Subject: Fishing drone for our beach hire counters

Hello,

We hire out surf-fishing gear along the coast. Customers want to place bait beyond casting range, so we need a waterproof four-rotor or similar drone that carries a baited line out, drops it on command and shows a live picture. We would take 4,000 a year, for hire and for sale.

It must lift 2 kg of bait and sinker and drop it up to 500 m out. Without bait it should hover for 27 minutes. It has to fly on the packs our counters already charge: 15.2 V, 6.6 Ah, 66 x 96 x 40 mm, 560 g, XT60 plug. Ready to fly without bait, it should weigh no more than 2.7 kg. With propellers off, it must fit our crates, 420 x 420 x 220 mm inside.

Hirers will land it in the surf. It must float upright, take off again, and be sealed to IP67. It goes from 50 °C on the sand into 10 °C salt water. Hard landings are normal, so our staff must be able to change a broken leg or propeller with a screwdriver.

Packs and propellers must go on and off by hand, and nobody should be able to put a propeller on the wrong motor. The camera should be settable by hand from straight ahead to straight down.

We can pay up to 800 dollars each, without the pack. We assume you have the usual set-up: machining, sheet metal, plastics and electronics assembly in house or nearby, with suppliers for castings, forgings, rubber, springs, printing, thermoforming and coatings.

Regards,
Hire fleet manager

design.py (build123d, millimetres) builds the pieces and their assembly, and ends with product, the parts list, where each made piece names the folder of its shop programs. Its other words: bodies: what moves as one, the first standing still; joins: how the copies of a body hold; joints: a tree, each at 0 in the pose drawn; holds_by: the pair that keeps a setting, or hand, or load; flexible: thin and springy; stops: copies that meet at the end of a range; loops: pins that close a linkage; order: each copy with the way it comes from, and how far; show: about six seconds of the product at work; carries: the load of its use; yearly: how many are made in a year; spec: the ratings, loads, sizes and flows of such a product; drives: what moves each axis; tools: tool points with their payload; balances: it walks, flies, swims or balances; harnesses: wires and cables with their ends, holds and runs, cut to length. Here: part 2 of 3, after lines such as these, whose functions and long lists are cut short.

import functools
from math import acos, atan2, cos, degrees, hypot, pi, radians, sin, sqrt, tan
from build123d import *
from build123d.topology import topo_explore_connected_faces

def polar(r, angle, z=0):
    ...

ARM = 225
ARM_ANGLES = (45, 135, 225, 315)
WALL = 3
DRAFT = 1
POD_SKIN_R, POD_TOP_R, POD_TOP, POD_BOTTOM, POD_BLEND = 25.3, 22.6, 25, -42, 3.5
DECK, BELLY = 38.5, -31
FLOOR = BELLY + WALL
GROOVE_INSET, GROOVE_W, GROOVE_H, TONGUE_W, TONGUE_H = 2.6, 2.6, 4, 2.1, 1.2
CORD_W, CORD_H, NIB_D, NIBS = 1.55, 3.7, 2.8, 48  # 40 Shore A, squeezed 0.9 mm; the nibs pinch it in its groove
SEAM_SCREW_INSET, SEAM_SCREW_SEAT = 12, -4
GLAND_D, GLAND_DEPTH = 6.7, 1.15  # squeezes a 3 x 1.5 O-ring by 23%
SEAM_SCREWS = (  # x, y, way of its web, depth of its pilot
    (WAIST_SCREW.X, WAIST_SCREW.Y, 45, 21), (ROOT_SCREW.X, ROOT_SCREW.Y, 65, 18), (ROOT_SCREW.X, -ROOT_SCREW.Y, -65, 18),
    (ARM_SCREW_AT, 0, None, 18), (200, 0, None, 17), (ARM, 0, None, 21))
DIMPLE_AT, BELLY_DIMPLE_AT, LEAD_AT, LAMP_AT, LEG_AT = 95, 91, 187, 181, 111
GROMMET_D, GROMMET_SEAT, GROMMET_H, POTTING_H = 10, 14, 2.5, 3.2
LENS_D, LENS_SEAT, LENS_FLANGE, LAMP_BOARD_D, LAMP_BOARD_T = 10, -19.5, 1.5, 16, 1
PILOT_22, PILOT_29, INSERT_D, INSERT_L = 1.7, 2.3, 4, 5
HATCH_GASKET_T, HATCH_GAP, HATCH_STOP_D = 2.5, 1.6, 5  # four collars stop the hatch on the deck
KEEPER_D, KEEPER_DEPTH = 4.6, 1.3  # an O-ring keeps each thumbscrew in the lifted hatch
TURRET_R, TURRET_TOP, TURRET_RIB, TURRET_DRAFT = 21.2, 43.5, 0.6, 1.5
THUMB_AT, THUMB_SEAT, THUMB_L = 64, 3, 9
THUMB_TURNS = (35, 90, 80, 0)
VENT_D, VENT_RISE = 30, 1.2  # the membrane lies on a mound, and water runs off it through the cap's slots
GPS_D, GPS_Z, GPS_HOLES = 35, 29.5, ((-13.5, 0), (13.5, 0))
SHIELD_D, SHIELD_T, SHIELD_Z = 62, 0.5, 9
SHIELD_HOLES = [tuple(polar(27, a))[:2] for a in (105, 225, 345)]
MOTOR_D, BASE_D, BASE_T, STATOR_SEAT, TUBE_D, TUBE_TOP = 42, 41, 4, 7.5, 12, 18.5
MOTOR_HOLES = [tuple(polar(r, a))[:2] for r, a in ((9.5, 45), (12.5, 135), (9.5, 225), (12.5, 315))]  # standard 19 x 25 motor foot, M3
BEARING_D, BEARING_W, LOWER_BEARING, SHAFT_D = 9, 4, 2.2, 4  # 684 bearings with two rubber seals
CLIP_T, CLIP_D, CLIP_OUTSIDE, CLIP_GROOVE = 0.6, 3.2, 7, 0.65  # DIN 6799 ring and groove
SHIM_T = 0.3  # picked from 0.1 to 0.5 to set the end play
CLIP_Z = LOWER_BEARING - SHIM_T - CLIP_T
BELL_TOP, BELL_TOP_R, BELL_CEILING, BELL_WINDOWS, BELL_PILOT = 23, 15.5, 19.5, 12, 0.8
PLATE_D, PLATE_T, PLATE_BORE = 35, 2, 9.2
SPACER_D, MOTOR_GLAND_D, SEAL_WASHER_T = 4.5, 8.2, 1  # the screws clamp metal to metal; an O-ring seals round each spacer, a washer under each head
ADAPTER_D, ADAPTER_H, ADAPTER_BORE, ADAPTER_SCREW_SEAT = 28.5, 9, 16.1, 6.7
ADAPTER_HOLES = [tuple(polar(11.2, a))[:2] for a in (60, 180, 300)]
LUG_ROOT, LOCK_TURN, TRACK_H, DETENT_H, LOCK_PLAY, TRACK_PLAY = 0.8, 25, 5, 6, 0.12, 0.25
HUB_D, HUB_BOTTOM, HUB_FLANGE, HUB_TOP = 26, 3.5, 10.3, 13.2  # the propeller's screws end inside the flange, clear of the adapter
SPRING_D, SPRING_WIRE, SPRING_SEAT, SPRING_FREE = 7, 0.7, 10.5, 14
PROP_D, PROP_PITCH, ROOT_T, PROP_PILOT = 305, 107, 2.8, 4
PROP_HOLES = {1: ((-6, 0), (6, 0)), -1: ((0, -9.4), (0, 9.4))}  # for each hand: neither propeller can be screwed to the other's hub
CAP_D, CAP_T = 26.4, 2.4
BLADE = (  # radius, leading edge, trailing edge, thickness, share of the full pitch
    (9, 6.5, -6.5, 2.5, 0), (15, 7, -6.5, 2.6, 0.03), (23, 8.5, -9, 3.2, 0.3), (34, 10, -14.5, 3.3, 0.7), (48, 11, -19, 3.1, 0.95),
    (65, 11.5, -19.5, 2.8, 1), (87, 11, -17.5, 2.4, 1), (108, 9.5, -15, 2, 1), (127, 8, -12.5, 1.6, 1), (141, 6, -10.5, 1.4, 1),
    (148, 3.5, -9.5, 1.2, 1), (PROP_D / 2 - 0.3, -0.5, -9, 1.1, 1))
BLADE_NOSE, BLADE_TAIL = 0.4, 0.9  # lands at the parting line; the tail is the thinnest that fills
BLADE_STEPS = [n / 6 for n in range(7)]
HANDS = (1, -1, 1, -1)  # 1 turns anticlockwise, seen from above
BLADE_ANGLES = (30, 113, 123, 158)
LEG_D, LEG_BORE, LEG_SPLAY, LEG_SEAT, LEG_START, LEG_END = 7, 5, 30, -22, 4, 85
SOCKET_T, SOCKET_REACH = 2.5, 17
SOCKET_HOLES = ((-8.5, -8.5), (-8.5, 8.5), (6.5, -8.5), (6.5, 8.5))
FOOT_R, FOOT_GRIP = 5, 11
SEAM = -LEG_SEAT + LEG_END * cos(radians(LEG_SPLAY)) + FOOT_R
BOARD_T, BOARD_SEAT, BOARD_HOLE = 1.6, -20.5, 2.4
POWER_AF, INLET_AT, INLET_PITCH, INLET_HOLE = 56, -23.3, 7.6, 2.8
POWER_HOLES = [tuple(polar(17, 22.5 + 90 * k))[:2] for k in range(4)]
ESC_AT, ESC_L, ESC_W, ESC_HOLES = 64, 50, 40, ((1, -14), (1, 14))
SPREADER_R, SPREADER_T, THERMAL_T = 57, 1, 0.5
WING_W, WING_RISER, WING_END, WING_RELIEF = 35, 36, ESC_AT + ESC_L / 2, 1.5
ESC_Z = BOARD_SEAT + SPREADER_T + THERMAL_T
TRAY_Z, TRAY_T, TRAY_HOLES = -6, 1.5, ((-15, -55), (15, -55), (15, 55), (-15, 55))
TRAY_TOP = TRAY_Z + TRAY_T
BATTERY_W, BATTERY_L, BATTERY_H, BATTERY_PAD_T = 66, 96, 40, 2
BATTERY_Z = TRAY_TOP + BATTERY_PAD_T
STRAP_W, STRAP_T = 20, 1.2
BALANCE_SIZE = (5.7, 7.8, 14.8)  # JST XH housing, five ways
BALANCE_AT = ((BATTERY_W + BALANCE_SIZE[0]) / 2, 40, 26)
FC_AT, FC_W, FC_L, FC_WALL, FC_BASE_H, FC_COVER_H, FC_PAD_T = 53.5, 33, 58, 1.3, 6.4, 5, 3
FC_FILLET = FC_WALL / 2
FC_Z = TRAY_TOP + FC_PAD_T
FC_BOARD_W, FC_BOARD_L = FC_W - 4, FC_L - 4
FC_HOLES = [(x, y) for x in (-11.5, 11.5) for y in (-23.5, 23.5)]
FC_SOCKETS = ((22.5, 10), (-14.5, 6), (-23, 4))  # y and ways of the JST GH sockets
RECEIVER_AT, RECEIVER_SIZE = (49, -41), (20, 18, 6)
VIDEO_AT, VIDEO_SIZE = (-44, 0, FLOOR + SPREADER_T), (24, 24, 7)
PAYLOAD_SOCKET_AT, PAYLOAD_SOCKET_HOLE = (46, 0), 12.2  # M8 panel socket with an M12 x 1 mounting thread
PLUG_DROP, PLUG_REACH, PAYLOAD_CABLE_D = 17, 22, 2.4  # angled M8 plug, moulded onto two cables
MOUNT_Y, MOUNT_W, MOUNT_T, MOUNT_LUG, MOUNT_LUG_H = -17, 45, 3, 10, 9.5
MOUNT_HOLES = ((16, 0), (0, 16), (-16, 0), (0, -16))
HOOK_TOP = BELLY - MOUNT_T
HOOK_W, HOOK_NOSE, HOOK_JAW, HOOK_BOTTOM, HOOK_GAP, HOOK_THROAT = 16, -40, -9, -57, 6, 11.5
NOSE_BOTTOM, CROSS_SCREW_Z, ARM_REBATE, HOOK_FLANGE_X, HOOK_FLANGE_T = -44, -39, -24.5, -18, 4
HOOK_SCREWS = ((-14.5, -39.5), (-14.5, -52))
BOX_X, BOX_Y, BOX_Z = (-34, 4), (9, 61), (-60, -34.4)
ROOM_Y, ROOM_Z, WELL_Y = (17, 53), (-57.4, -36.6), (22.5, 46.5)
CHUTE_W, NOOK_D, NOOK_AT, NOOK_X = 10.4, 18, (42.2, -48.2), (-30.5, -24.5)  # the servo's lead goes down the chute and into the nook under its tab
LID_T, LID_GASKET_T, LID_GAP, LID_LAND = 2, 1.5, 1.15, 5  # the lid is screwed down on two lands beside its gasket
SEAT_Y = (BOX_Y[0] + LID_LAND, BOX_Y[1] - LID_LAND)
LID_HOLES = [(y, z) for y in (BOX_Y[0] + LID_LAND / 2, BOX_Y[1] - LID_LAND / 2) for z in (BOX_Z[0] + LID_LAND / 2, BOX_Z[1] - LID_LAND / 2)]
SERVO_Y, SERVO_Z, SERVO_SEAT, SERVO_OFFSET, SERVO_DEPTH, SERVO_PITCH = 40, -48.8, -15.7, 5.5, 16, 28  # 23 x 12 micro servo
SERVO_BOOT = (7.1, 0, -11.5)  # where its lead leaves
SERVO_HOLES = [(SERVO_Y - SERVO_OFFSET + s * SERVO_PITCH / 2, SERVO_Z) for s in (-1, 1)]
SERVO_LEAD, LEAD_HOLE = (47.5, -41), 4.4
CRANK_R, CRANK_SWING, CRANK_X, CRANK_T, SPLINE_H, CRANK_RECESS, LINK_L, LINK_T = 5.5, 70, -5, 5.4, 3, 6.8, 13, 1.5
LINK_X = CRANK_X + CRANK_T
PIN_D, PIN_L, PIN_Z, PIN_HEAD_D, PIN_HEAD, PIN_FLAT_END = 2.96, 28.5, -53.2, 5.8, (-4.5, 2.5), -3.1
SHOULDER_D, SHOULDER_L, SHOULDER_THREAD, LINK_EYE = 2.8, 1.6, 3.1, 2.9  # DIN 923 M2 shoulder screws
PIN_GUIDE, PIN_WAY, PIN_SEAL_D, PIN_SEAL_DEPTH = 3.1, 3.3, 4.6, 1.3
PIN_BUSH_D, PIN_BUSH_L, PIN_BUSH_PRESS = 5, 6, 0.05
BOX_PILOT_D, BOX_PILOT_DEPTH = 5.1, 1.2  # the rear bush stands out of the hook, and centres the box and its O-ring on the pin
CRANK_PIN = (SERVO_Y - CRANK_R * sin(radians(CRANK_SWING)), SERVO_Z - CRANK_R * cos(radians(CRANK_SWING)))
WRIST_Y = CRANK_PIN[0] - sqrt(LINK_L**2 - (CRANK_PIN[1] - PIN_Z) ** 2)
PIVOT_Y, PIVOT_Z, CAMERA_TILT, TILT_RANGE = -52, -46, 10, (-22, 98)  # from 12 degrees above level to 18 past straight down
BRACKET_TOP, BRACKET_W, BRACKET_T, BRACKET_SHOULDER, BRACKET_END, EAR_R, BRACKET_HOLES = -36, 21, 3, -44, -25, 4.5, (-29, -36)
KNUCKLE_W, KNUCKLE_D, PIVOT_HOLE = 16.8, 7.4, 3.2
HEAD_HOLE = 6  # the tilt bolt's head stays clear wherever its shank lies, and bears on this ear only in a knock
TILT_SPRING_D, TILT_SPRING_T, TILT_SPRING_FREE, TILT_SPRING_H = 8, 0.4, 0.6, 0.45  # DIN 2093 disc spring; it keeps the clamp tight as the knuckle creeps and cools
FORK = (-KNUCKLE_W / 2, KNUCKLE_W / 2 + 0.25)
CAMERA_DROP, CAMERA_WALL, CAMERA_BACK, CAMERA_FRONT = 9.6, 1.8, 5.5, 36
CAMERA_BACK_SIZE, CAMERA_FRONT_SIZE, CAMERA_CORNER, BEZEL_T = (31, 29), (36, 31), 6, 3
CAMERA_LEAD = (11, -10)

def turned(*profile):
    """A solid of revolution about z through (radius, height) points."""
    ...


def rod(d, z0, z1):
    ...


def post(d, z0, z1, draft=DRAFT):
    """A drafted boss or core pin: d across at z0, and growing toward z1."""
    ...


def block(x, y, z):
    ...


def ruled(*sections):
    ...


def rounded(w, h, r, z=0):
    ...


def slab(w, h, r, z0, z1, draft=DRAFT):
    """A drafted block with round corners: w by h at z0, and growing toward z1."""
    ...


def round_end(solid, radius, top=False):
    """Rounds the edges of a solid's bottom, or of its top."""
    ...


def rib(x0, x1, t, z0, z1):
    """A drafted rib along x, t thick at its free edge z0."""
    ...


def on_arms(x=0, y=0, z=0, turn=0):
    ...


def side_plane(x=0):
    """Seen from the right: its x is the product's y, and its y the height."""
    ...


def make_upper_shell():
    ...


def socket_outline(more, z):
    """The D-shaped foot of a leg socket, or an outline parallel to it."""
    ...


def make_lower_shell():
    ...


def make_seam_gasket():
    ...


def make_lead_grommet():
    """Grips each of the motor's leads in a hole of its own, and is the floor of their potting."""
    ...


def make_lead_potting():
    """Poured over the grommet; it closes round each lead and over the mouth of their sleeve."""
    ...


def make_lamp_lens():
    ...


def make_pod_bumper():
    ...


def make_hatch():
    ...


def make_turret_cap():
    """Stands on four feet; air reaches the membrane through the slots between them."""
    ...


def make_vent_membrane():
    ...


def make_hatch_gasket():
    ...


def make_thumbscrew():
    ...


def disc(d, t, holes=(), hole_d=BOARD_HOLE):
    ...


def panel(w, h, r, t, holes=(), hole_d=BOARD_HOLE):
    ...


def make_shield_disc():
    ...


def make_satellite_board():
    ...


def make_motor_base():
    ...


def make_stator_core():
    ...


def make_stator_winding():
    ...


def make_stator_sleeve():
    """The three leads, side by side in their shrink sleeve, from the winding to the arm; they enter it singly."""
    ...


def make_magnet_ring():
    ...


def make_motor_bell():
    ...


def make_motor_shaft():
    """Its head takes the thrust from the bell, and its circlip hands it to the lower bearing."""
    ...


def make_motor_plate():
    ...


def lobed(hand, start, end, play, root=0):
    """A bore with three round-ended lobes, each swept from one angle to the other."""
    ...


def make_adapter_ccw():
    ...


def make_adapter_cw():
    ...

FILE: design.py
def propeller_hub(hand):
    neck, r, pilot = (ADAPTER_BORE - LOCK_PLAY) / 2, HUB_D / 2, PROP_PILOT / 2 - 0.03
    with BuildPart() as hub:
        add(turned((0, HUB_BOTTOM), (neck, HUB_BOTTOM), (neck, HUB_FLANGE), (r, HUB_FLANGE), (r, HUB_TOP - 0.3), (r - 0.3, HUB_TOP),
                   (pilot, HUB_TOP), (pilot, HUB_TOP + 1.7), (pilot - 0.3, HUB_TOP + 2), (0, HUB_TOP + 2)))
        extrude(Pos(0, 0, HUB_BOTTOM) * lobed(hand, 0, 0, 0, LUG_ROOT), amount=DETENT_H - HUB_BOTTOM)
        add(rod(SPRING_D + 0.5, HUB_BOTTOM, SPRING_SEAT), mode=Mode.SUBTRACT)
        with Locations(PROP_HOLES[hand]):
            add(rod(2.5, HUB_BOTTOM, HUB_TOP), mode=Mode.SUBTRACT)
    return hub.part


def make_propeller_hub_ccw():
    return propeller_hub(1)


def make_propeller_hub_cw():
    return propeller_hub(-1)


def propeller_cap(hand):
    with BuildPart() as cap:
        add(rod(CAP_D, 0, CAP_T))
        chamfer(cap.edges().group_by(Axis.Z)[-1], 0.8)
        with Locations([(x, y, CAP_T) for x, y in PROP_HOLES[hand]]):
            CounterSinkHole(1.35, 2.8, counter_sink_angle=90)
    return cap.part


def make_propeller_cap_ccw():
    return propeller_cap(1)


def make_propeller_cap_cw():
    return propeller_cap(-1)


def make_lock_spring():
    return ring(SPRING_D, SPRING_D - 2 * SPRING_WIRE, SPRING_SEAT - BELL_PILOT)


def blade_line(row, hand, side):
    """Points from trailing to leading edge on a blade section's back (1), camber line (0) or face (-1)."""
    r, lead, trail, thick, share = row
    points = []
    for step in BLADE_STEPS:
        t = (1 - step) ** 2
        y = lead + (trail - lead) * t
        camber = share * (y * PROP_PITCH / (2 * pi * r) + 0.16 * (lead - trail) * t * (1 - t))
        land = BLADE_NOSE + (BLADE_TAIL - BLADE_NOSE) * t
        half = (land + (thick - land) * 2.6 * sqrt(t) * (1 - t)) / 2  # a round nose, thickest at a third of the chord
        points.append(Vector(r, hand * y, ROOT_T / 2 + camber + side * half))
    return points


def blade_curve(points):
    return Edge.make_spline(points, parameters=BLADE_STEPS)


def propeller_moulding(hand):
    """Two blades and their root, before the sprue is drilled out for the pilot."""
    sections = []
    for row in BLADE:
        back, face = blade_line(row, hand, 1), blade_line(row, hand, -1)
        sections.append(Wire([blade_curve(back), Edge.make_line(back[-1], face[-1]), blade_curve(face), Edge.make_line(face[0], back[0])]))
    with BuildPart() as propeller:
        add(rod(HUB_D - 1, 0, ROOT_T))
        with PolarLocations(0, 2):
            add(Solid.make_loft(sections))
        with Locations(PROP_HOLES[hand]):
            add(rod(2.7, 0, ROOT_T), mode=Mode.SUBTRACT)
    return propeller.part


def propeller(hand):
    with BuildPart() as finished:
        add(propeller_moulding(hand))
        Hole(PROP_PILOT / 2)
    return finished.part


def make_propeller_ccw():
    return propeller(1)


def make_propeller_cw():
    return propeller(-1)


# ---------------------------------------------------------------- legs

LEG_AXIS = Rot(0, 180 - LEG_SPLAY, 0)  # its z runs down the leg


def socket_moulding():
    """The leg socket before its screw holes are drilled."""
    boss = post(LEG_D + 4, SOCKET_REACH, -6, 1.5)
    gussets = post(LEG_D + 3, SOCKET_REACH - 1, -6, 10)
    gussets = [Rot(0, 0, a) * (rib(0, 14, 1.6, SOCKET_REACH, -6) & gussets) for a in (0, 90, 270)]
    with BuildPart() as socket:
        add(LEG_AXIS * boss.fuse(*gussets))
        split(bisect_by=Plane.XY.offset(-1), keep=Keep.BOTTOM)
        add(ruled(socket_outline(-0.03, 0), socket_outline(0, -SOCKET_T)))
        add(LEG_AXIS * post(LEG_D + 0.05, LEG_START, SOCKET_REACH + 1, 0.5), mode=Mode.SUBTRACT)
    return socket.part


def make_leg_socket():
    with BuildPart() as socket:
        add(socket_moulding())
        with Locations(SOCKET_HOLES):
            add(rod(2.5, -SOCKET_T, 0), mode=Mode.SUBTRACT)
    return socket.part


def make_leg():
    return ring(LEG_D, LEG_BORE, LEG_END - LEG_START)


def make_foot():
    with BuildPart() as foot:
        with BuildSketch(Plane.XZ):
            with BuildLine():
                bore = LEG_D / 2 - 0.05
                Polyline((FOOT_R, 0), (FOOT_R, 0.6 - FOOT_GRIP), (FOOT_R - 0.6, -FOOT_GRIP), (bore + 0.3, -FOOT_GRIP), (bore, 0.5 - FOOT_GRIP), (bore, 0), (0, 0), (0, FOOT_R))
                CenterArc((0, 0), FOOT_R, 0, 90)
            make_face()
        revolve(axis=Axis.Z)
    return foot.part


# ---------------------------------------------------------------- equipment


def make_power_board():
    with BuildPart() as board:
        with BuildSketch():
            RegularPolygon(POWER_AF / 2, 8, major_radius=False, rotation=22.5)
            with Locations(POWER_HOLES):
                Circle(BOARD_HOLE / 2, mode=Mode.SUBTRACT)
            with Locations((INLET_AT, 0)), GridLocations(0, INLET_PITCH, 1, 2):
                Circle(INLET_HOLE / 2, mode=Mode.SUBTRACT)
        extrude(amount=BOARD_T)
    return board.part


def make_speed_controller():
    return panel(ESC_L, ESC_W, 2, BOARD_T, ESC_HOLES)


def make_thermal_pad():
    return panel(ESC_L, ESC_W, 2, THERMAL_T, ESC_HOLES, 3)


def spreader_floor():
    """The part of the heat spreader that lies on the hull's floor, clear of its posts and of the socket's nut."""
    root = WING_RISER - SPREADER_T
    with BuildSketch() as outline:
        Circle(SPREADER_R)
        with Locations(on_arms(root + 20)):
            Rectangle(40, WING_W, mode=Mode.SUBTRACT)
            with GridLocations(0, WING_W + WING_RELIEF, 1, 2):
                SlotCenterToCenter(41, WING_RELIEF, mode=Mode.SUBTRACT)
        with Locations(POWER_HOLES):
            Circle(3.1, mode=Mode.SUBTRACT)
        with Locations(*[(x, MOUNT_Y + y) for x, y in MOUNT_HOLES], *TRAY_HOLES):
            Circle(4.6, mode=Mode.SUBTRACT)
        with Locations(Vector(PAYLOAD_SOCKET_AT) + Vector(10, 0)):
            SlotCenterToCenter(20, 23, mode=Mode.SUBTRACT)
        fillet([v for v in outline.vertices() if hypot(v.X, v.Y) > SPREADER_R - 0.01], 1)
    return outline.sketch.face()


def make_heat_spreader():
    """Bonded to the belly, which the propellers' wash and the sea cool; a wing steps up under each speed controller."""
    t, middle = SPREADER_T, WING_RISER + SPREADER_T / 2
    with BuildPart() as wing:
        with BuildLine(Plane.XZ) as way:
            FilletPolyline((middle - 3 * t, FLOOR + t / 2), (middle, FLOOR + t / 2), (middle, BOARD_SEAT + t / 2), (WING_END, BOARD_SEAT + t / 2), radius=1.5 * t)
        with BuildSketch(side_plane(middle - 3 * t)):
            with Locations((0, FLOOR + t / 2)):
                Rectangle(WING_W, t)
        sweep(path=way.line)
        fillet(wing.edges().filter_by(Axis.Z).group_by(Axis.X)[-1], 2)
        with Locations([(ESC_AT + x, y) for x, y in ESC_HOLES]):
            add(rod(3, BOARD_SEAT, ESC_Z), mode=Mode.SUBTRACT)
    with BuildPart() as spreader:
        extrude(Pos(0, 0, FLOOR) * spreader_floor(), amount=t)
        with Locations(on_arms()):
            add(wing.part)
    return spreader.part


def make_front_lamp_board():
    return disc(LAMP_BOARD_D, LAMP_BOARD_T)


def make_rear_lamp_board():
    return disc(LAMP_BOARD_D, LAMP_BOARD_T)


def make_flight_board():
    return panel(FC_BOARD_W, FC_BOARD_L, 2, BOARD_T, FC_HOLES)


def make_controller_case():
    with BuildPart() as case:
        add(round_end(slab(FC_W, FC_L, 3.5, FC_BASE_H, 0, -DRAFT), FC_FILLET + FC_WALL))
        add(round_end(slab(FC_W - 2 * FC_WALL, FC_L - 2 * FC_WALL, 2.2, FC_BASE_H, FC_WALL, -DRAFT), FC_FILLET), mode=Mode.SUBTRACT)
        with Locations(FC_HOLES):
            add(post(4.6, FC_BASE_H, 1))
            add(rod(PILOT_22, 1.1, FC_BASE_H), mode=Mode.SUBTRACT)
    return case.part


def make_controller_cover():
    with BuildPart() as cover:
        add(round_end(slab(FC_W, FC_L, 3.5, 0, FC_COVER_H, -DRAFT), FC_FILLET + FC_WALL, top=True))
        add(round_end(slab(FC_W - 2 * FC_WALL, FC_L - 2 * FC_WALL, 2.2, 0, FC_COVER_H - FC_WALL, -DRAFT), FC_FILLET, top=True), mode=Mode.SUBTRACT)
        with Locations(FC_HOLES):
            add(post(4.8, BOARD_T, FC_COVER_H - 1))
            add(post(BOARD_HOLE, FC_COVER_H, 0), mode=Mode.SUBTRACT)
        for y, ways in FC_SOCKETS:
            with Locations((0, y)):
                add(slab(1.25 * ways + 4.6, 7, 0.5, FC_COVER_H, BOARD_T), mode=Mode.SUBTRACT)
    return cover.part


def make_damping_pad():
    return panel(FC_W - 5, FC_L - 8, 3, FC_PAD_T)


def make_battery_pad():
    return panel(BATTERY_W - 6, BATTERY_L - 10, 5, BATTERY_PAD_T)


def make_tray():
    with BuildPart() as tray:
        with BuildSketch() as outline:
            Polygon((-28, -61), (50, -61), (69, -42), (69, 31), (36, 31), (28, 61), (-28, 61), (-40, 31), (-40, -31), align=None)
            fillet(outline.vertices(), 4)
            with Locations(TRAY_HOLES):
                Circle(1.6, mode=Mode.SUBTRACT)
            with GridLocations(BATTERY_W + 2, 0, 2, 1):
                SlotOverall(STRAP_W + 5, 3.4, rotation=90, mode=Mode.SUBTRACT)
        extrude(amount=TRAY_T)
    return tray.part


def make_battery():
    with BuildPart() as battery:
        Box(BATTERY_W, BATTERY_L, BATTERY_H, align=(Align.CENTER, Align.CENTER, Align.MIN))
        fillet(battery.edges(), 4)
    return battery.part


def make_balance_plug():
    """From the face that its wires leave."""
    with BuildPart() as plug:
        Box(*BALANCE_SIZE, align=(Align.CENTER, Align.MAX, Align.CENTER))
        with Locations(Plane.XZ.offset(BALANCE_SIZE[1])), GridLocations(0, 2.5, 1, 5):
            Box(1, 1, 8, mode=Mode.SUBTRACT)
    return plug.part


def make_battery_strap():
    top = BATTERY_Z + BATTERY_H - TRAY_Z
    with BuildPart() as strap:
        for more, mode in ((STRAP_T, Mode.ADD), (0, Mode.SUBTRACT)):
            with BuildSketch(Plane.XZ) as loop:
                with Locations((0, top / 2)):
                    Rectangle(BATTERY_W + 2 * more, top + 2 * more)
                fillet(loop.vertices().group_by(Axis.Y)[-1], 4 + more)
                fillet(loop.vertices().group_by(Axis.Y)[0], 0.6 + more)
            extrude(amount=STRAP_W / 2, both=True, mode=mode)
        with BuildSketch(Plane.XY.offset(top + 0.6)):
            with Locations((14, 0)):
                RectangleRounded(13, STRAP_W + 6, 3)
                RectangleRounded(7, STRAP_W + 1, 1, mode=Mode.SUBTRACT)
        extrude(amount=2.6)
    return strap.part


def make_receiver():
    return panel(*RECEIVER_SIZE[:2], 1.5, RECEIVER_SIZE[2])


def make_video_transmitter():
    with BuildPart() as module:
        add(panel(*VIDEO_SIZE[:2], 1.5, VIDEO_SIZE[2]))
        with Locations((0, 0, VIDEO_SIZE[2])):
            with GridLocations(3.5, 0, 6, 1):
                Box(2, VIDEO_SIZE[1], 3, mode=Mode.SUBTRACT)
    return module.part


def make_payload_socket():
    """From the belly's face: M12 x 1 mounting thread inward, sealing hexagon and M8 x 1 coupling outward."""
    with BuildPart() as socket:
        with BuildSketch():
            RegularPolygon(8.5, 6, major_radius=False)
        extrude(amount=-3)
        add([rod(12, 0, 10), rod(8, -10, -3)])
    return socket.part


def make_payload_plug():
    with BuildPart() as plug:
        add(turned((4, -3.5), (5.5, -3.5), (5.5, -11), (5, -11.5), (5, -21), (4, -22), (0, -22), (0, -10), (4, -10)))
        with Locations(Pos(0, 0, -PLUG_DROP) * Rot(90, 0, 0)):
            add(post(8, PLUG_REACH, 0, 1))
    return plug.part


# ---------------------------------------------------------------- bait release


def make_belly_plate():
    with BuildPart() as plate:
        extrude(rounded(MOUNT_W, MOUNT_W, 5), amount=-MOUNT_T)
        extrude(rounded(MOUNT_LUG - 0.1, MOUNT_LUG - 0.1, 2.3), amount=-MOUNT_T - MOUNT_LUG_H)
        chamfer(plate.edges().group_by(Axis.Z)[0], 0.5)
        with Locations([Pos(x, y, -MOUNT_T) * Rot(180, 0, 0) for x, y in MOUNT_HOLES]):
            CounterSinkHole(1.7, 3.36, counter_sink_angle=90)
        with Locations(side_plane()), Locations((0, CROSS_SCREW_Z - BELLY)):
            Cylinder(2, MOUNT_LUG, mode=Mode.SUBTRACT)
    return plate.part


def hook_outline():
    half, back = HOOK_W / 2, BOX_Y[0]
    with BuildSketch() as outline:
        Polygon((-half, HOOK_NOSE), (half, HOOK_NOSE), (half, back), (HOOK_FLANGE_X, back), (HOOK_FLANGE_X, back - HOOK_FLANGE_T),
                (-half, back - HOOK_FLANGE_T), align=None)
        fillet(outline.vertices().sort_by_distance((-half, back - HOOK_FLANGE_T))[0], 3.5)
        fillet(outline.vertices().group_by(Axis.Y)[0], 3)
    return outline.sketch.face()


def make_hook():
    across = (-HOOK_W, HOOK_W)
    with BuildPart() as hook:
        extrude(Pos(0, 0, HOOK_BOTTOM) * hook_outline(), amount=HOOK_TOP - HOOK_BOTTOM)
        add(block(across, (HOOK_NOSE, HOOK_JAW), (HOOK_BOTTOM, NOSE_BOTTOM)), mode=Mode.SUBTRACT)
        add(block(across, (HOOK_NOSE, ARM_REBATE), (BRACKET_TOP - BRACKET_T, HOOK_TOP)), mode=Mode.SUBTRACT)
        extrude(Pos(0, MOUNT_Y) * rounded(MOUNT_LUG, MOUNT_LUG, 2.2, NOSE_BOTTOM), amount=HOOK_TOP - NOSE_BOTTOM, mode=Mode.SUBTRACT)
        with BuildSketch(side_plane()):
            with Locations((0, HOOK_BOTTOM)):
                SlotOverall(2 * HOOK_THROAT, HOOK_GAP, rotation=90)
            with Locations((MOUNT_Y, CROSS_SCREW_Z)):
                Circle(2.1)
        extrude(amount=HOOK_W, both=True, mode=Mode.SUBTRACT)
        with BuildSketch(Plane.XZ):
            with Locations((0, PIN_Z)):
                Circle(PIN_BUSH_D / 2)
            with Locations(HOOK_SCREWS):
                Circle(1.35)
        extrude(amount=BOX_Y[0], both=True, mode=Mode.SUBTRACT)
        with Locations([(0, y) for y in BRACKET_HOLES]):
            add(rod(2.5, NOSE_BOTTOM, HOOK_TOP), mode=Mode.SUBTRACT)
    return hook.part


def make_pin_bush():
    """Lines each jaw, so that the pin needs no grease and touches no wet aluminium."""
    r, bore = (PIN_BUSH_D + PIN_BUSH_PRESS) / 2, PIN_GUIDE / 2
    with BuildPart() as bush:
        add(turned((bore, 0), (r - 0.3, 0), (r, 0.3), (r, PIN_BUSH_L - 0.3), (r - 0.3, PIN_BUSH_L), (bore, PIN_BUSH_L)))
    return bush.part


def side_window(y, z, r):
    """A rounded rectangle between two lengths and two heights, as seen from the right."""
    return Pos(sum(y) / 2, sum(z) / 2) * rounded(y[1] - y[0], z[1] - z[0], r)


def box_outlines():
    """Outside, crank room, servo well and lead chute of the release box."""
    chute = side_window((SERVO_Y - SERVO_OFFSET, ROOM_Y[1]), (ROOM_Z[1] - CHUTE_W, ROOM_Z[1]), 5.1)
    return side_window(BOX_Y, BOX_Z, 2), side_window(ROOM_Y, ROOM_Z, 3.2), side_window(WELL_Y, ROOM_Z, 5.1), chute


def make_release_box():
    lands = BOX_X[1] + LID_GAP
    outside, room, well, chute = (side_plane(lands) * outline for outline in box_outlines())
    with BuildPart() as box:
        extrude(outside, amount=BOX_X[0] - lands)
        add(block((BOX_X[1], lands), SEAT_Y, BOX_Z), mode=Mode.SUBTRACT)
        extrude(room, amount=SERVO_SEAT - lands, mode=Mode.SUBTRACT)
        extrude([well, chute], amount=SERVO_SEAT - SERVO_DEPTH - 0.3 - lands, mode=Mode.SUBTRACT)
        with Locations(side_plane()), Locations(NOOK_AT):
            add(rod(NOOK_D, *NOOK_X), mode=Mode.SUBTRACT)
        for x, holes in ((lands, LID_HOLES), (SERVO_SEAT, SERVO_HOLES)):
            with Locations(side_plane(x)), Locations(holes):
                add(rod(2, -6, 0).fuse(rod(1.6, -7.2, 0)), mode=Mode.SUBTRACT)
        with Locations(Plane.XZ.offset(-BOX_Y[0])):
            with Locations(HOOK_SCREWS):
                add(rod(2.5, -5, 0).fuse(rod(2.05, -6.2, 0)), mode=Mode.SUBTRACT)
            with Locations((0, PIN_Z)):
                CounterBoreHole(PIN_WAY / 2, PIN_SEAL_D / 2, BOX_PILOT_DEPTH + PIN_SEAL_DEPTH, 12)
                Hole(BOX_PILOT_D / 2, BOX_PILOT_DEPTH)
    return box.part


def make_release_lid():
    with BuildPart() as lid:
        with BuildSketch():
            add(box_outlines()[0])
            with Locations(LID_HOLES):
                Circle(1.15, mode=Mode.SUBTRACT)
            with Locations(SERVO_LEAD):
                Circle(LEAD_HOLE / 2, mode=Mode.SUBTRACT)
        extrude(amount=LID_T)
    return lid.part


def make_release_gasket():
    with BuildPart() as gasket:
        with BuildSketch():
            add(side_window((SEAT_Y[0] + 0.2, SEAT_Y[1] - 0.2), BOX_Z, 1))
            with Locations(SERVO_LEAD):
                Circle(LEAD_HOLE / 2, mode=Mode.SUBTRACT)
        extrude(amount=LID_GASKET_T)
    return gasket.part


def make_lead_bush():
    """Seals and grips a cable where it enters the release or the camera"""
    r, bore = LEAD_HOLE / 2, PAYLOAD_CABLE_D / 2 - 0.1
    with BuildPart() as bush:
        add(turned((bore, -2), (r - 0.2, -2), (r, -1.6), (r, 0), (3, 0), (3, 1), (2.1, 4), (bore, 4)))
    return bush.part


def serration():
    """The servo's 20-tooth, 4.8 mm output spline."""
    return [tuple(polar(2.4 - 0.25 * (k % 2), 9 * k))[:2] for k in range(40)]


def make_servo():
    """From the underside of its tabs, with the output on z."""
    with BuildPart() as servo:
        for length, z0, z1 in ((22.8, -SERVO_DEPTH, 6.5), (32.2, 0, 2.5)):
            extrude(Pos(-SERVO_OFFSET, 0) * rounded(length, 12, 1.2, z0), amount=z1 - z0)
        add(rod(11.4, 6, CRANK_X - SERVO_SEAT - 0.2))
        with Locations((-6.3, 0)):
            add(rod(5.4, 6, 10))
        with Locations(SERVO_BOOT):
            Box(2, 4, 2, align=(Align.MAX, Align.CENTER, Align.CENTER))
        with Locations((-SERVO_OFFSET, 0)), GridLocations(SERVO_PITCH, 0, 2, 1):
            add(rod(2.2, 0, 2.5), mode=Mode.SUBTRACT)
        add(rod(5.06, 3, 12), mode=Mode.SUBTRACT)
    return servo.part


def make_servo_output():
    with BuildPart() as output:
        with BuildSketch():
            Polygon(*serration(), align=None)
        extrude(amount=SPLINE_H - 0.2)
        add(rod(5, SERVO_SEAT + 3 - CRANK_X, 0))
        add(rod(2, -3, SPLINE_H), mode=Mode.SUBTRACT)
    return output.part


def crank_outline():
    hub, tip = 4.5, 2.6
    lean = degrees(acos((hub - tip) / CRANK_R))
    with BuildSketch() as outline:
        with BuildLine():
            big = CenterArc((0, 0), hub, lean, 360 - 2 * lean)
            small = CenterArc((CRANK_R, 0), tip, -lean, 2 * lean)
            Line(big @ 1, small @ 0)
            Line(small @ 1, big @ 0)
        make_face()
    return outline.sketch.face()


def make_crank():
    with BuildPart() as crank:
        with BuildSketch():
            add(crank_outline())
            Polygon(*serration(), align=None, mode=Mode.SUBTRACT)
            with Locations((CRANK_R, 0)):
                Circle(1, mode=Mode.SUBTRACT)
        extrude(amount=CRANK_T)
        add(rod(CRANK_RECESS, SPLINE_H, CRANK_T), mode=Mode.SUBTRACT)  # the link swings over the sunk screw
    return crank.part


def make_link():
    with BuildPart() as link:
        with BuildSketch():
            SlotCenterPoint((LINK_L / 2, 0), (LINK_L, 0), 5.2)
            with Locations((0, 0), (LINK_L, 0)):
                Circle(LINK_EYE / 2, mode=Mode.SUBTRACT)
        extrude(amount=LINK_T)
    return link.part


def make_release_pin():
    """Along z, from the tapped hole in the flat of its head."""
    r, head = PIN_D / 2, PIN_HEAD_D / 2
    with BuildPart() as pin:
        add(turned((0, -PIN_L), (r - 0.5, -PIN_L), (r, 0.5 - PIN_L), (r, PIN_HEAD[0]), (head, PIN_HEAD[0]), (head, PIN_HEAD[1]), (0, PIN_HEAD[1])))
        add(block((LINK_X, head), (-head, head), (PIN_FLAT_END, PIN_HEAD[1])), mode=Mode.SUBTRACT)
        Cylinder(1, 2 * PIN_HEAD_D, rotation=(0, 90, 0), mode=Mode.SUBTRACT)
    return pin.part


# ---------------------------------------------------------------- camera


def bracket_outline():
    """Stem and ear, as seen from the right."""
    front, back, under = PIVOT_Y - EAR_R, PIVOT_Y + EAR_R, BRACKET_TOP - BRACKET_T
    with BuildSketch() as outline:
        with BuildLine():
            Polyline((back, PIVOT_Z), (back, under), (BRACKET_END, under), (BRACKET_END, BRACKET_TOP), (front, BRACKET_TOP), (front, PIVOT_Z))
            CenterArc((PIVOT_Y, PIVOT_Z), EAR_R, 180, 180)
        make_face()
        fillet(outline.vertices().sort_by_distance((back, under))[0], 3.2)
    return outline.sketch.face()


def make_camera_bracket():
    """The bolt's head passes through one ear and clamps the camera's knuckle against the other."""
    half, low = BRACKET_W / 2, PIVOT_Z - EAR_R
    with BuildPart() as bracket:
        extrude(side_plane() * bracket_outline(), amount=half, both=True)
        add(block(FORK, (PIVOT_Y - EAR_R, BRACKET_END), (low - 1, BRACKET_TOP - BRACKET_T)), mode=Mode.SUBTRACT)
        add([block(x, (BRACKET_SHOULDER, BRACKET_END), (low, BRACKET_TOP)) for x in ((-half, -HOOK_W / 2), (HOOK_W / 2, half))], mode=Mode.SUBTRACT)
        with Locations(side_plane()), Locations((PIVOT_Y, PIVOT_Z)):
            add([rod(PIVOT_HOLE, -half, 0), rod(HEAD_HOLE, 0, half)], mode=Mode.SUBTRACT)
        with Locations([(0, y, BRACKET_TOP) for y in BRACKET_HOLES]):
            Hole(1.4, BRACKET_T)
    return bracket.part


def camera_section(size, inset, z):
    return Pos(0, -CAMERA_DROP) * rounded(size[0] - 2 * inset, size[1] - 2 * inset, CAMERA_CORNER - inset, z)


def make_camera_case():
    """From the pivot; it looks along z."""
    with BuildPart() as case:
        add(ruled(camera_section(CAMERA_BACK_SIZE, 0.8, CAMERA_BACK), camera_section(CAMERA_BACK_SIZE, 0, CAMERA_BACK + 0.8), camera_section(CAMERA_FRONT_SIZE, 0, CAMERA_FRONT)))
        with BuildSketch(side_plane()):
            Circle(KNUCKLE_D / 2)
            with Locations((-0.5, 0)):
                Rectangle(3, CAMERA_BACK + 1, align=(Align.CENTER, Align.MIN))
            Circle(PIVOT_HOLE / 2, mode=Mode.SUBTRACT)
        extrude(amount=KNUCKLE_W / 2, both=True)
        room = ruled(camera_section(CAMERA_BACK_SIZE, CAMERA_WALL, CAMERA_BACK + CAMERA_WALL), camera_section(CAMERA_FRONT_SIZE, CAMERA_WALL, CAMERA_FRONT))
        add(round_end(room, CAMERA_WALL / 2), mode=Mode.SUBTRACT)
        with Locations(CAMERA_LEAD):
            add(rod(LEAD_HOLE, CAMERA_BACK, CAMERA_BACK + 3), mode=Mode.SUBTRACT)
    return case.part


def make_camera_bezel():
    with BuildPart() as bezel:
        add(ruled(*[camera_section(CAMERA_FRONT_SIZE, inset, z) for inset, z in ((0, 0), (0.05, BEZEL_T - 1.2), (1.2, BEZEL_T))]))
        add(ruled(camera_section(CAMERA_FRONT_SIZE, CAMERA_WALL + 0.1, 0), camera_section(CAMERA_FRONT_SIZE, CAMERA_WALL + 0.4, -2)))
        add(ruled(camera_section(CAMERA_FRONT_SIZE, CAMERA_WALL + 1.7, 0), camera_section(CAMERA_FRONT_SIZE, CAMERA_WALL + 1.6, -2)), mode=Mode.SUBTRACT)
        with Locations((0, -CAMERA_DROP)):
            add(post(17.4, -5, 0))
            add(post(14.1, BEZEL_T, -5, 0.6), mode=Mode.SUBTRACT)
            add(post(22.6, BEZEL_T - 1.3, BEZEL_T), mode=Mode.SUBTRACT)
    return bezel.part


def make_camera_window():
    return disc(22, 1.1)


def make_camera_module():
    """From the shoulder behind its M12 lens."""
    with BuildPart() as module:
        extrude(rounded(19, 19, 2), amount=-12)
        add(turned((0, 0), (7, 0), (7, 5.8), (5, 5.8), (4.5, 5.2), (0, 5.9)))
    return module.part


# ---------------------------------------------------------------- standard parts


def ring(outside, bore, height):
    return disc(outside, height, [(0, 0)], bore)


def o_ring(bore, cord):
    with BuildPart() as seal:
        Torus((bore + cord) / 2, cord / 2)
    return seal.part


def screw(d, length, head, key):
    """head: its outline from the shank to the top; key: the hexagon socket across flats, or none for a cross recess."""
    top = head[-1][1]
    with BuildPart() as part:
        add(turned((0, -length), (0.38 * d, -length), (d / 2, 0.12 * d - length), *head, (0, top)))
        with BuildSketch(Plane.XY.offset(top)):
            if key:
                RegularPolygon(key / 2, 6, major_radius=False)
            else:
                Rectangle(d, d / 4)
                Rectangle(d / 4, d)
        extrude(amount=-0.4 * d, mode=Mode.SUBTRACT)
    return part.part

def cap_screw(d, length):
    r, key = {2: (1.9, 1.5), 2.5: (2.25, 2), 3: (2.75, 2.5), 4: (3.5, 3)}[d]
    return screw(d, length, [(d / 2, 0), (r, 0), (r, 0.9 * d), (r - 0.1 * d, d)], key)


def button_screw(d, length):
    r, key = {2.5: (2.35, 1.5), 3: (2.85, 2)}[d]
    return screw(d, length, [(d / 2, 0), (r, 0), (r, 0.1 * d), (0.8 * r, 0.35 * d), (0.45 * r, 0.55 * d)], key)


def countersunk_screw(d, length):
    return screw(d, length, [(d / 2, -0.62 * d), (1.12 * d, 0)], {2.5: 1.5, 3: 2}[d])


def pan_screw(d, length):
    return screw(d, length, [(d / 2, 0), (0.95 * d, 0), (0.95 * d, 0.48 * d), (0.62 * d, 0.82 * d)], None)


def make_link_screw():
    """From the face of its shoulder."""
    r, top = SHOULDER_D / 2, SHOULDER_L + 1.3
    with BuildPart() as part:
        add(turned((0, -SHOULDER_THREAD), (0.75, -SHOULDER_THREAD), (1, 0.25 - SHOULDER_THREAD), (1, 0), (r, 0), (r, SHOULDER_L), (2.75, SHOULDER_L),
                   (2.75, top - 0.3), (2.45, top), (0, top)))
        add(block((-3, 3), (-0.25, 0.25), (top - 0.65, top)), mode=Mode.SUBTRACT)
    return part.part


def nut(d, across, height, collar=0):
    with BuildPart() as part:
        with BuildSketch():
            RegularPolygon(across / 2, 6, major_radius=False)
        extrude(amount=height)
        if collar:
            add(post(0.8 * across, height + collar, height, 14))
        Hole(d / 2)
    return part.part


def make_tilt_spring():
    """At its free height, from the rim that bears on the bracket's ear."""
    rim, bore = TILT_SPRING_D / 2, PIVOT_HOLE / 2
    with BuildPart() as spring:
        add(turned((rim, 0), (rim, TILT_SPRING_T), (bore, TILT_SPRING_FREE), (bore, TILT_SPRING_FREE - TILT_SPRING_T)))
    return spring.part


def make_insert():
    with BuildPart() as insert:
        add(rod(INSERT_D, -INSERT_L, 0))
        Hole(1.5)
    return insert.part


def make_shaft_clip():
    """Open toward +x."""
    with BuildPart() as clip:
        with BuildSketch():
            Circle(CLIP_OUTSIDE / 2)
            Circle(CLIP_D / 2, mode=Mode.SUBTRACT)
            Polygon((0, -1.35), (1.2, -1.35), (4, -2), (4, 2), (1.2, 1.35), (0, 1.35), align=None, mode=Mode.SUBTRACT)
            with Locations(polar(1.5, 120), polar(1.5, 240)):
                Circle(0.9, mode=Mode.SUBTRACT)
        extrude(amount=CLIP_T)
    return clip.part


# ---------------------------------------------------------------- places

HULL = Pos(0, 0, SEAM)
FLIP = Rot(180, 0, 0)
ARMS = [HULL * place for place in on_arms()]
MOTORS = [arm * Pos(ARM, 0, POD_TOP) for arm in ARMS]
HUBS = [HULL * Pos(polar(ARM, a, POD_TOP + BELL_TOP)) * Rot(0, 0, blade) for a, blade in zip(ARM_ANGLES, BLADE_ANGLES)]
ROTORS = [hub * Pos(0, 0, -BELL_TOP) * Rot(0, 0, hand * LOCK_TURN) for hub, hand in zip(HUBS, HANDS)]
LEGS = [arm * Pos(LEG_AT, 0, LEG_SEAT) for arm in ARMS]
ESCS = [arm * Pos(ESC_AT, 0, ESC_Z) for arm in ARMS]
HATCH = HULL * Pos(0, 0, DECK + HATCH_GAP)
CONTROLLER = HULL * Pos(FC_AT, 0, FC_Z)
PLATE_Z = -WALL - PLATE_T
CAMERA = HULL * Pos(0, PIVOT_Y, PIVOT_Z) * Rot(90 + CAMERA_TILT, 0, 0)
CAMERA_FACE = CAMERA * Pos(0, -CAMERA_DROP, CAMERA_FRONT)


def side(x, y=0, z=0, turn=0):
    """A place in the release, with its z along the product's x."""
    return HULL * side_plane(x).location * Pos(y, z) * Rot(0, 0, turn)


CRANK = side(CRANK_X, SERVO_Y, SERVO_Z, -90 - CRANK_SWING)
LINK = side(LINK_X + (SHOULDER_L - LINK_T) / 2, WRIST_Y, PIN_Z, degrees(atan2(CRANK_PIN[1] - PIN_Z, CRANK_PIN[0] - WRIST_Y)))
BUSHES = {"lid": side(BOX_X[1] + LID_GAP + LID_T, *SERVO_LEAD), "case": CAMERA * Pos(*CAMERA_LEAD, CAMERA_BACK) * FLIP}


def copies(piece, places, *offsets):
    return [place * offset * piece for place in places for offset in offsets or [Pos()]]


def at_holes(holes, z, turn=Rot()):
    return [Pos(hole[0], hole[1], z) * turn for hole in holes]


if __name__ == "__main__":
    assembly = Compound(children=[
        HULL * make_lower_shell(),  # Lower shell-1
        HULL * make_upper_shell(),  # Upper shell-1
        HULL * Pos(0, 0, (TONGUE_H + GROOVE_H - CORD_H) / 2) * make_seam_gasket(),  # Seam gasket-1
        *copies(o_ring(3, 1.5), ARMS, *at_holes(SEAM_SCREWS, -GLAND_DEPTH / 2)),  # Seam O-ring
        *copies(pan_screw(2.9, 13), ARMS, *at_holes(SEAM_SCREWS, SEAM_SCREW_SEAT, FLIP)),  # Seam screw
        *copies(make_lamp_lens(), ARMS, Pos(LAMP_AT, 0, LENS_SEAT)),  # Lamp lens
        *copies(make_rear_lamp_board(), ARMS[:2], Pos(LAMP_AT, 0, LENS_SEAT + LENS_FLANGE)),  # Rear lamp board
        *copies(make_front_lamp_board(), ARMS[2:], Pos(LAMP_AT, 0, LENS_SEAT + LENS_FLANGE)),  # Front lamp board
        *copies(make_pod_bumper(), ARMS, Pos(ARM, 0, POD_BOTTOM)),  # Pod bumper
        *copies(make_lead_grommet(), ARMS, Pos(LEAD_AT, 0, GROMMET_SEAT)),  # Lead grommet
        *copies(make_lead_potting(), ARMS, Pos(LEAD_AT, 0, 0)),  # Lead potting
        *copies(make_insert(), [HULL * Pos(polar(THUMB_AT, 90 * k, DECK)) for k in range(4)]),  # Hatch insert
        HULL * Pos(0, 0, DECK + (HATCH_GAP - HATCH_GASKET_T) / 2) * make_hatch_gasket(),  # Hatch gasket-1
        HATCH * make_hatch(),  # Hatch-1
        HATCH * Pos(0, 0, TURRET_TOP + VENT_RISE) * make_vent_membrane(),  # Vent membrane-1
        HATCH * Pos(0, 0, TURRET_TOP) * make_turret_cap(),  # Turret cap-1
        HATCH * Pos(0, 0, GPS_Z - BOARD_T) * make_satellite_board(),  # Satellite board-1
        *copies(pan_screw(2.2, 6.5), [HATCH], *at_holes(GPS_HOLES, GPS_Z - BOARD_T, FLIP)),  # Satellite screw
        HATCH * Pos(0, 0, SHIELD_Z - SHIELD_T) * make_shield_disc(),  # Shield disc-1
        *copies(pan_screw(2.2, 6.5), [HATCH], *at_holes(SHIELD_HOLES, SHIELD_Z - SHIELD_T, FLIP)),  # Shield screw
        *copies(make_thumbscrew(), [HATCH * Pos(polar(THUMB_AT, 90 * k, THUMB_SEAT)) * Rot(0, 0, a) for k, a in enumerate(THUMB_TURNS)]),  # Thumbscrew
        *copies(o_ring(3, 1), [HATCH * Pos(polar(THUMB_AT, 90 * k, THUMB_SEAT - KEEPER_DEPTH / 2)) for k in range(4)]),  # Thumbscrew O-ring
        *copies(make_motor_base(), MOTORS),  # Motor base
        *copies(make_stator_core(), MOTORS),  # Stator core
        *copies(make_stator_winding(), MOTORS),  # Stator winding
        *copies(make_stator_sleeve(), MOTORS),  # Stator sleeve
        *copies(ring(BEARING_D, 5.9, BEARING_W), MOTORS, Pos(0, 0, LOWER_BEARING), Pos(0, 0, TUBE_TOP - BEARING_W)),  # Bearing outer ring
        *copies(ring(5.6, SHAFT_D, BEARING_W), MOTORS, Pos(0, 0, LOWER_BEARING), Pos(0, 0, TUBE_TOP - BEARING_W)),  # Bearing inner ring
        *copies(make_magnet_ring(), ROTORS),  # Magnet ring
        *copies(make_motor_bell(), ROTORS),  # Motor bell
        *copies(make_motor_shaft(), ROTORS),  # Motor shaft
        *copies(ring(5.6, SHAFT_D + 0.1, SHIM_T), ROTORS, Pos(0, 0, LOWER_BEARING - SHIM_T)),  # Shaft shim
        *copies(ring(5.6, SHAFT_D + 0.1, BELL_CEILING - TUBE_TOP), ROTORS, Pos(0, 0, TUBE_TOP)),  # Bell spacer
        *copies(make_shaft_clip(), MOTORS, Pos(0, 0, CLIP_Z)),  # Shaft clip
        *copies(ring(SPACER_D, 3.2, WALL), MOTORS, *at_holes(MOTOR_HOLES, -WALL)),  # Motor spacer
        *copies(o_ring(SPACER_D, 1.5), MOTORS, *at_holes(MOTOR_HOLES, GLAND_DEPTH / 2 - WALL)),  # Motor O-ring
        *copies(make_motor_plate(), MOTORS, Pos(0, 0, PLATE_Z)),  # Motor plate
        *copies(ring(6.4, 3.1, SEAL_WASHER_T), MOTORS, *at_holes(MOTOR_HOLES, PLATE_Z, FLIP)),  # Sealing washer
        *copies(cap_screw(3, 10), MOTORS, *at_holes(MOTOR_HOLES, PLATE_Z - SEAL_WASHER_T, FLIP)),  # Motor screw
        *copies(make_adapter_ccw(), ROTORS[0::2], Pos(0, 0, BELL_TOP)),  # Adapter CCW
        *copies(make_adapter_cw(), ROTORS[1::2], Pos(0, 0, BELL_TOP)),  # Adapter CW
        *copies(cap_screw(2, 10), ROTORS, *at_holes(ADAPTER_HOLES, BELL_TOP + ADAPTER_SCREW_SEAT)),  # Adapter screw
        *copies(make_lock_spring(), HUBS, Pos(0, 0, BELL_PILOT)),  # Lock spring
        *copies(make_propeller_hub_ccw(), HUBS[0::2]),  # Propeller hub CCW
        *copies(make_propeller_hub_cw(), HUBS[1::2]),  # Propeller hub CW
        *copies(make_propeller_ccw(), HUBS[0::2], Pos(0, 0, HUB_TOP)),  # Propeller CCW
        *copies(make_propeller_cw(), HUBS[1::2], Pos(0, 0, HUB_TOP)),  # Propeller CW
        *copies(make_propeller_cap_ccw(), HUBS[0::2], Pos(0, 0, HUB_TOP + ROOT_T)),  # Propeller cap CCW
        *copies(make_propeller_cap_cw(), HUBS[1::2], Pos(0, 0, HUB_TOP + ROOT_T)),  # Propeller cap CW
        *copies(countersunk_screw(2.5, 8), [hub * hole for hub, hand in zip(HUBS, HANDS) for hole in at_holes(PROP_HOLES[hand], HUB_TOP + ROOT_T + CAP_T)]),  # Propeller screw
        *copies(make_leg_socket(), LEGS),  # Leg socket
        *copies(pan_screw(2.2, 9.5), LEGS, *at_holes(SOCKET_HOLES, -SOCKET_T, FLIP)),  # Leg screw
        *copies(make_leg(), LEGS, LEG_AXIS * Pos(0, 0, LEG_START)),  # Leg
        *copies(make_foot(), LEGS, LEG_AXIS * Pos(0, 0, LEG_END)),  # Foot
        HULL * Pos(0, 0, BOARD_SEAT) * make_power_board(),  # Power board-1
        *copies(pan_screw(2.2, 6.5), [HULL], *at_holes(POWER_HOLES, BOARD_SEAT + BOARD_T)),  # Power board screw
        HULL * make_heat_spreader(),  # Heat spreader-1
        *copies(make_thermal_pad(), ESCS, Pos(0, 0, -THERMAL_T)),  # Thermal pad
        *copies(make_speed_controller(), ESCS),  # Speed controller
        *copies(pan_screw(2.2, 9.5), ESCS, *at_holes(ESC_HOLES, BOARD_T)),  # Spreader screw
        HULL * Pos(0, 0, TRAY_Z) * make_tray(),  # Tray-1
        *copies(pan_screw(2.9, 13), [HULL], *at_holes(TRAY_HOLES, TRAY_TOP)),  # Tray screw
        CONTROLLER * Pos(0, 0, -FC_PAD_T) * make_damping_pad(),  # Damping pad-1
        CONTROLLER * make_controller_case(),  # Controller case-1
        CONTROLLER * Pos(0, 0, FC_BASE_H) * make_flight_board(),  # Flight board-1
        CONTROLLER * Pos(0, 0, FC_BASE_H) * make_controller_cover(),  # Controller cover-1
        *copies(pan_screw(2.2, 9.5), [CONTROLLER], *at_holes(FC_HOLES, FC_BASE_H + FC_COVER_H)),  # Controller screw
        HULL * Pos(*RECEIVER_AT, TRAY_TOP) * make_receiver(),  # Receiver-1
        HULL * Pos(VIDEO_AT) * make_video_transmitter(),  # Video transmitter-1
        HULL * Pos(0, 0, TRAY_TOP) * make_battery_pad(),  # Battery pad-1
        HULL * Pos(0, 0, BATTERY_Z) * make_battery(),  # Battery-1
        HULL * Pos(BALANCE_AT) * make_balance_plug(),  # Balance plug-1
        HULL * Pos(0, 0, TRAY_Z) * make_battery_strap(),  # Battery strap-1
        HULL * Pos(*PAYLOAD_SOCKET_AT, BELLY) * make_payload_socket(),  # Payload socket-1
        HULL * Pos(*PAYLOAD_SOCKET_AT, FLOOR) * nut(12, 18, 6),  # Socket nut-1
        HULL * Pos(*PAYLOAD_SOCKET_AT, BELLY) * make_payload_plug(),  # Payload plug-1
        *copies(make_insert(), [HULL * Pos(0, MOUNT_Y)], *at_holes(MOUNT_HOLES, BELLY, FLIP)),  # Belly insert
        HULL * Pos(0, MOUNT_Y, BELLY) * make_belly_plate(),  # Belly plate-1
        *copies(countersunk_screw(3, 8), [HULL * Pos(0, MOUNT_Y)], *at_holes(MOUNT_HOLES, HOOK_TOP, FLIP)),  # Belly screw
        HULL * make_hook(),  # Hook-1
        *copies(make_pin_bush(), [HULL * Pos(0, y, PIN_Z) * Rot(turn, 0, 0) for y, turn in ((HOOK_JAW, -90), (BOX_Y[0] + BOX_PILOT_DEPTH, 90))]),  # Pin bush
        side(HOOK_W / 2, MOUNT_Y, CROSS_SCREW_Z) * cap_screw(4, 16),  # Cross screw-1
        HULL * make_release_box(),  # Release box-1
        *copies(cap_screw(2.5, 8), [HULL * Pos(x, BOX_Y[0] - HOOK_FLANGE_T, z) * Rot(90, 0, 0) for x, z in HOOK_SCREWS]),  # Hook screw
        HULL * Pos(0, BOX_Y[0] + BOX_PILOT_DEPTH + PIN_SEAL_DEPTH / 2, PIN_Z) * Rot(90, 0, 0) * o_ring(3, 1),  # Pin O-ring-1
        side(SERVO_SEAT, SERVO_Y, SERVO_Z) * make_servo(),  # Servo-1
        *copies(pan_screw(2, 6), [side(SERVO_SEAT + 2.5, y, z) for y, z in SERVO_HOLES]),  # Servo screw
        CRANK * make_servo_output(),  # Servo output-1
        CRANK * make_crank(),  # Crank-1
        CRANK * Pos(0, 0, SPLINE_H) * ring(6.5, 2.2, 0.5),  # Crank washer-1
        CRANK * Pos(0, 0, SPLINE_H + 0.5) * pan_screw(2, 5),  # Crank screw-1
        *copies(make_link_screw(), [side(LINK_X, *CRANK_PIN), side(LINK_X, WRIST_Y, PIN_Z)]),  # Link screw
        LINK * make_link(),  # Link-1
        HULL * Pos(0, WRIST_Y, PIN_Z) * Rot(-90, 0, 0) * make_release_pin(),  # Release pin-1
        side(BOX_X[1] + (LID_GAP - LID_GASKET_T) / 2) * make_release_gasket(),  # Release gasket-1
        side(BOX_X[1] + LID_GAP) * make_release_lid(),  # Release lid-1
        *copies(pan_screw(2, 6), [side(BOX_X[1] + LID_GAP + LID_T, y, z) for y, z in LID_HOLES]),  # Lid screw
        HULL * make_camera_bracket(),  # Camera bracket-1
        *copies(button_screw(2.5, 6), [HULL * Pos(0, y, BRACKET_TOP) for y in BRACKET_HOLES]),  # Bracket screw
        side(KNUCKLE_W / 2, PIVOT_Y, PIVOT_Z) * cap_screw(3, 25),  # Tilt bolt-1
        side(-BRACKET_W / 2, PIVOT_Y, PIVOT_Z) * FLIP * make_tilt_spring(),  # Tilt spring washer-1
        side(-BRACKET_W / 2 - TILT_SPRING_H, PIVOT_Y, PIVOT_Z) * FLIP * nut(3, 5.5, 2.4, 1.6),  # Tilt nut-1
        CAMERA * make_camera_case(),  # Camera case-1
        CAMERA * Pos(0, 0, CAMERA_FRONT) * make_camera_bezel(),  # Camera bezel-1
        CAMERA_FACE * Pos(0, 0, BEZEL_T - 1.3) * make_camera_window(),  # Camera window-1
        CAMERA_FACE * Pos(0, 0, -5) * make_camera_module(),  # Camera module-1
        *copies(make_lead_bush(), BUSHES.values()),  # Lead bush
    ])


# ---------------------------------------------------------------- product

UP, DOWN, RIGHT, LEFT, FRONT, REAR = [0, 0, 1], [0, 0, -1], [1, 0, 0], [-1, 0, 0], [0, -1, 0], [0, 1, 0]
ROTOR_NAMES = ("rear left rotor", "rear right rotor", "front right rotor", "front left rotor")
MOTOR_KIT = "frameless brushless outrunner motor 3509, 12 slots, 14 poles, 740 rpm/V, 15.2 V 30 A, epoxy coated, with sleeved leads"
SERVO = "digital metal-gear micro servo 22.8 x 12 x 29.5, 5 V, 0.3 N m, 180 degrees of travel"
BATTERY = "lithium polymer battery pack 4S 15.2 V 6600 mAh 25C"
ALUMINIUM, BLACK_ANODISED = "aluminium 6061-T6", "#17181b anodised aluminium"


def point(place, x=0, y=0, z=0):
    return [round(v, 3) for v in (place * Pos(x, y, z)).position]


def heading(place, x=0, y=0, z=0):
    return [round(v, 5) for v in ((place * Pos(x, y, z)).position - place.position).normalized()]


def names(piece, count, group=0):
    """The copies of a piece, or those of one arm."""
    return [f"{piece}-{group * count + n + 1}" for n in range(count)]


def handed(piece, k):
    return f"{piece} {'CCW' if HANDS[k] > 0 else 'CW'}-{k // 2 + 1}"


def lamp(k):
    return f"{('Rear', 'Front')[k // 2]} lamp board-{k % 2 + 1}"


def put(what, way=None, travel=30, **how):
    return {"put": [what] if isinstance(what, str) else what, **({"from": way, "travel": travel} if way else {}), **how}


def made(material, finish, *pieces):
    return {piece: {"folder": piece.lower().replace(" ", "_"), "material": material, "finish": finish} for piece in pieces}


def stainless(standard, *pieces, finish="stainless steel"):
    return {piece: {"bought": standard, "material": "stainless steel 316", "finish": finish} for piece in pieces}


def rotor_body(k):
    single = ("Magnet ring", "Motor bell", "Motor shaft", "Shaft shim", "Bell spacer", "Shaft clip", "Lock spring")
    return ([f"{piece}-{k + 1}" for piece in single] + [handed(piece, k) for piece in ("Adapter", "Propeller hub", "Propeller", "Propeller cap")]
            + names("Bearing inner ring", 2, k) + names("Adapter screw", 3, k) + names("Propeller screw", 2, k))


def arm_joins(k):
    pairs = (("Stator core", "Motor base", "glue"), ("Magnet ring", "Motor bell", "glue"), ("Motor shaft", "Motor bell", "press"),
             ("Lock spring", "Motor shaft", "press"), ("Leg", "Leg socket", "glue"), ("Foot", "Leg", "glue"))
    n = k + 1
    return ([[f"{a}-{n}", f"{b}-{n}", how] for a, b, how in pairs]
            + [[outer, f"Motor base-{n}", "glue"] for outer in names("Bearing outer ring", 2, k)]
            + [[inner, f"Motor shaft-{n}", "press"] for inner in names("Bearing inner ring", 2, k)]  # a push fit, so that the bell pulls off
            + [[f"Lamp lens-{n}", "Lower shell-1", "glue"], [lamp(k), f"Lamp lens-{n}", "glue"], [f"Pod bumper-{n}", "Lower shell-1", "press"],
               [f"Lead grommet-{n}", "Upper shell-1", "glue"],
               [f"Hatch insert-{n}", "Upper shell-1", "press"], [f"Belly insert-{n}", "Lower shell-1", "press"]])  # knurled, and melted in


def motor_steps(k):
    """The upper bearing is pressed onto the shaft by its inner ring, and slips into the base with the bell, while a hollow anvil
    backs the lower bearing's inner ring: no force passes through the balls."""
    n = k + 1
    lower, upper = ([f"Bearing outer ring-{b}", f"Bearing inner ring-{b}"] for b in (2 * n - 1, 2 * n))
    return [
        {"group": f"motor {n}", "steps": [
            put(f"Motor base-{n}"), put(lower, DOWN),
            put([f"Stator core-{n}", f"Stator winding-{n}", f"Stator sleeve-{n}"], UP, 45),
            {"group": f"bell {n}", "steps": [put(f"Motor bell-{n}"), put(f"Motor shaft-{n}", UP), put(f"Bell spacer-{n}", DOWN), put(upper, DOWN),
                                            put(f"Magnet ring-{n}", DOWN), put(handed("Adapter", k), UP), put(names("Adapter screw", 3, k), UP)]},
            put(f"@bell {n}", UP), put(f"Shaft shim-{n}", DOWN), put(f"Shaft clip-{n}", path=[list(polar(-5.5, ARM_ANGLES[k])), [0, 0, -20]])]},
        put(f"@motor {n}", UP, 40)]


def propeller_steps(k):
    n = k + 1
    return [
        {"group": f"propeller {n}", "steps": [put(handed("Propeller hub", k)), put(handed("Propeller", k), UP), put(handed("Propeller cap", k), UP),
                                             put(names("Propeller screw", 2, k), UP)]},
        # The hub is pushed 1 mm down against its spring while it turns, and then rises into the pockets
        put(f"@propeller {n}", UP, turn={"at": point(HUBS[k]), "axis": UP, "angle": 2 * LOCK_TURN * HANDS[k]})]


LOOK = heading(CAMERA, z=1)
ORDER = [
    put("Lower shell-1"), put(names("Belly insert", 4), DOWN), put(names("Lamp lens", 4), UP, 40), put([lamp(k) for k in range(4)], UP, 40),
    put("Payload socket-1", DOWN), put("Socket nut-1", UP, 40), put("Heat spreader-1", UP, 40), put("Video transmitter-1", UP, 40),
    put("Power board-1", UP, 40), put(names("Power board screw", 4), UP, 40),
    put(names("Thermal pad", 4), UP, 40), put(names("Speed controller", 4), UP, 40), put(names("Spreader screw", 8), UP, 40),
    {"group": "tray", "steps": [put("Tray-1"), put(["Damping pad-1", "Battery pad-1"], UP), put("Battery strap-1", in_place="threaded")]},
    put("@tray", UP), put(names("Tray screw", 4), UP), put("Receiver-1", UP),
    {"group": "flight controller", "steps": [put("Controller case-1"), put("Flight board-1", UP), put("Controller cover-1", UP), put(names("Controller screw", 4), UP)]},
    put("@flight controller", UP), put(names("Seam O-ring", 4 * len(SEAM_SCREWS)), UP),
    {"group": "top", "steps": [
        put("Upper shell-1"), put(names("Hatch insert", 4), UP), put(names("Lead grommet", 4), DOWN),
        *[step for k in range(4) for step in motor_steps(k)],
        put(names("Motor spacer", 16), DOWN), put(names("Motor O-ring", 16), DOWN), put(names("Motor plate", 4), DOWN), put(names("Sealing washer", 16), DOWN),
        put(names("Motor screw", 16), DOWN, 40), put(names("Lead potting", 4), in_place="poured"), put("Seam gasket-1", DOWN)]},
    put("@top", UP, 50), put(names("Seam screw", 4 * len(SEAM_SCREWS)), DOWN, 60), put(names("Pod bumper", 4), DOWN),
    put(names("Leg socket", 4), DOWN), put(names("Leg screw", 16), DOWN),
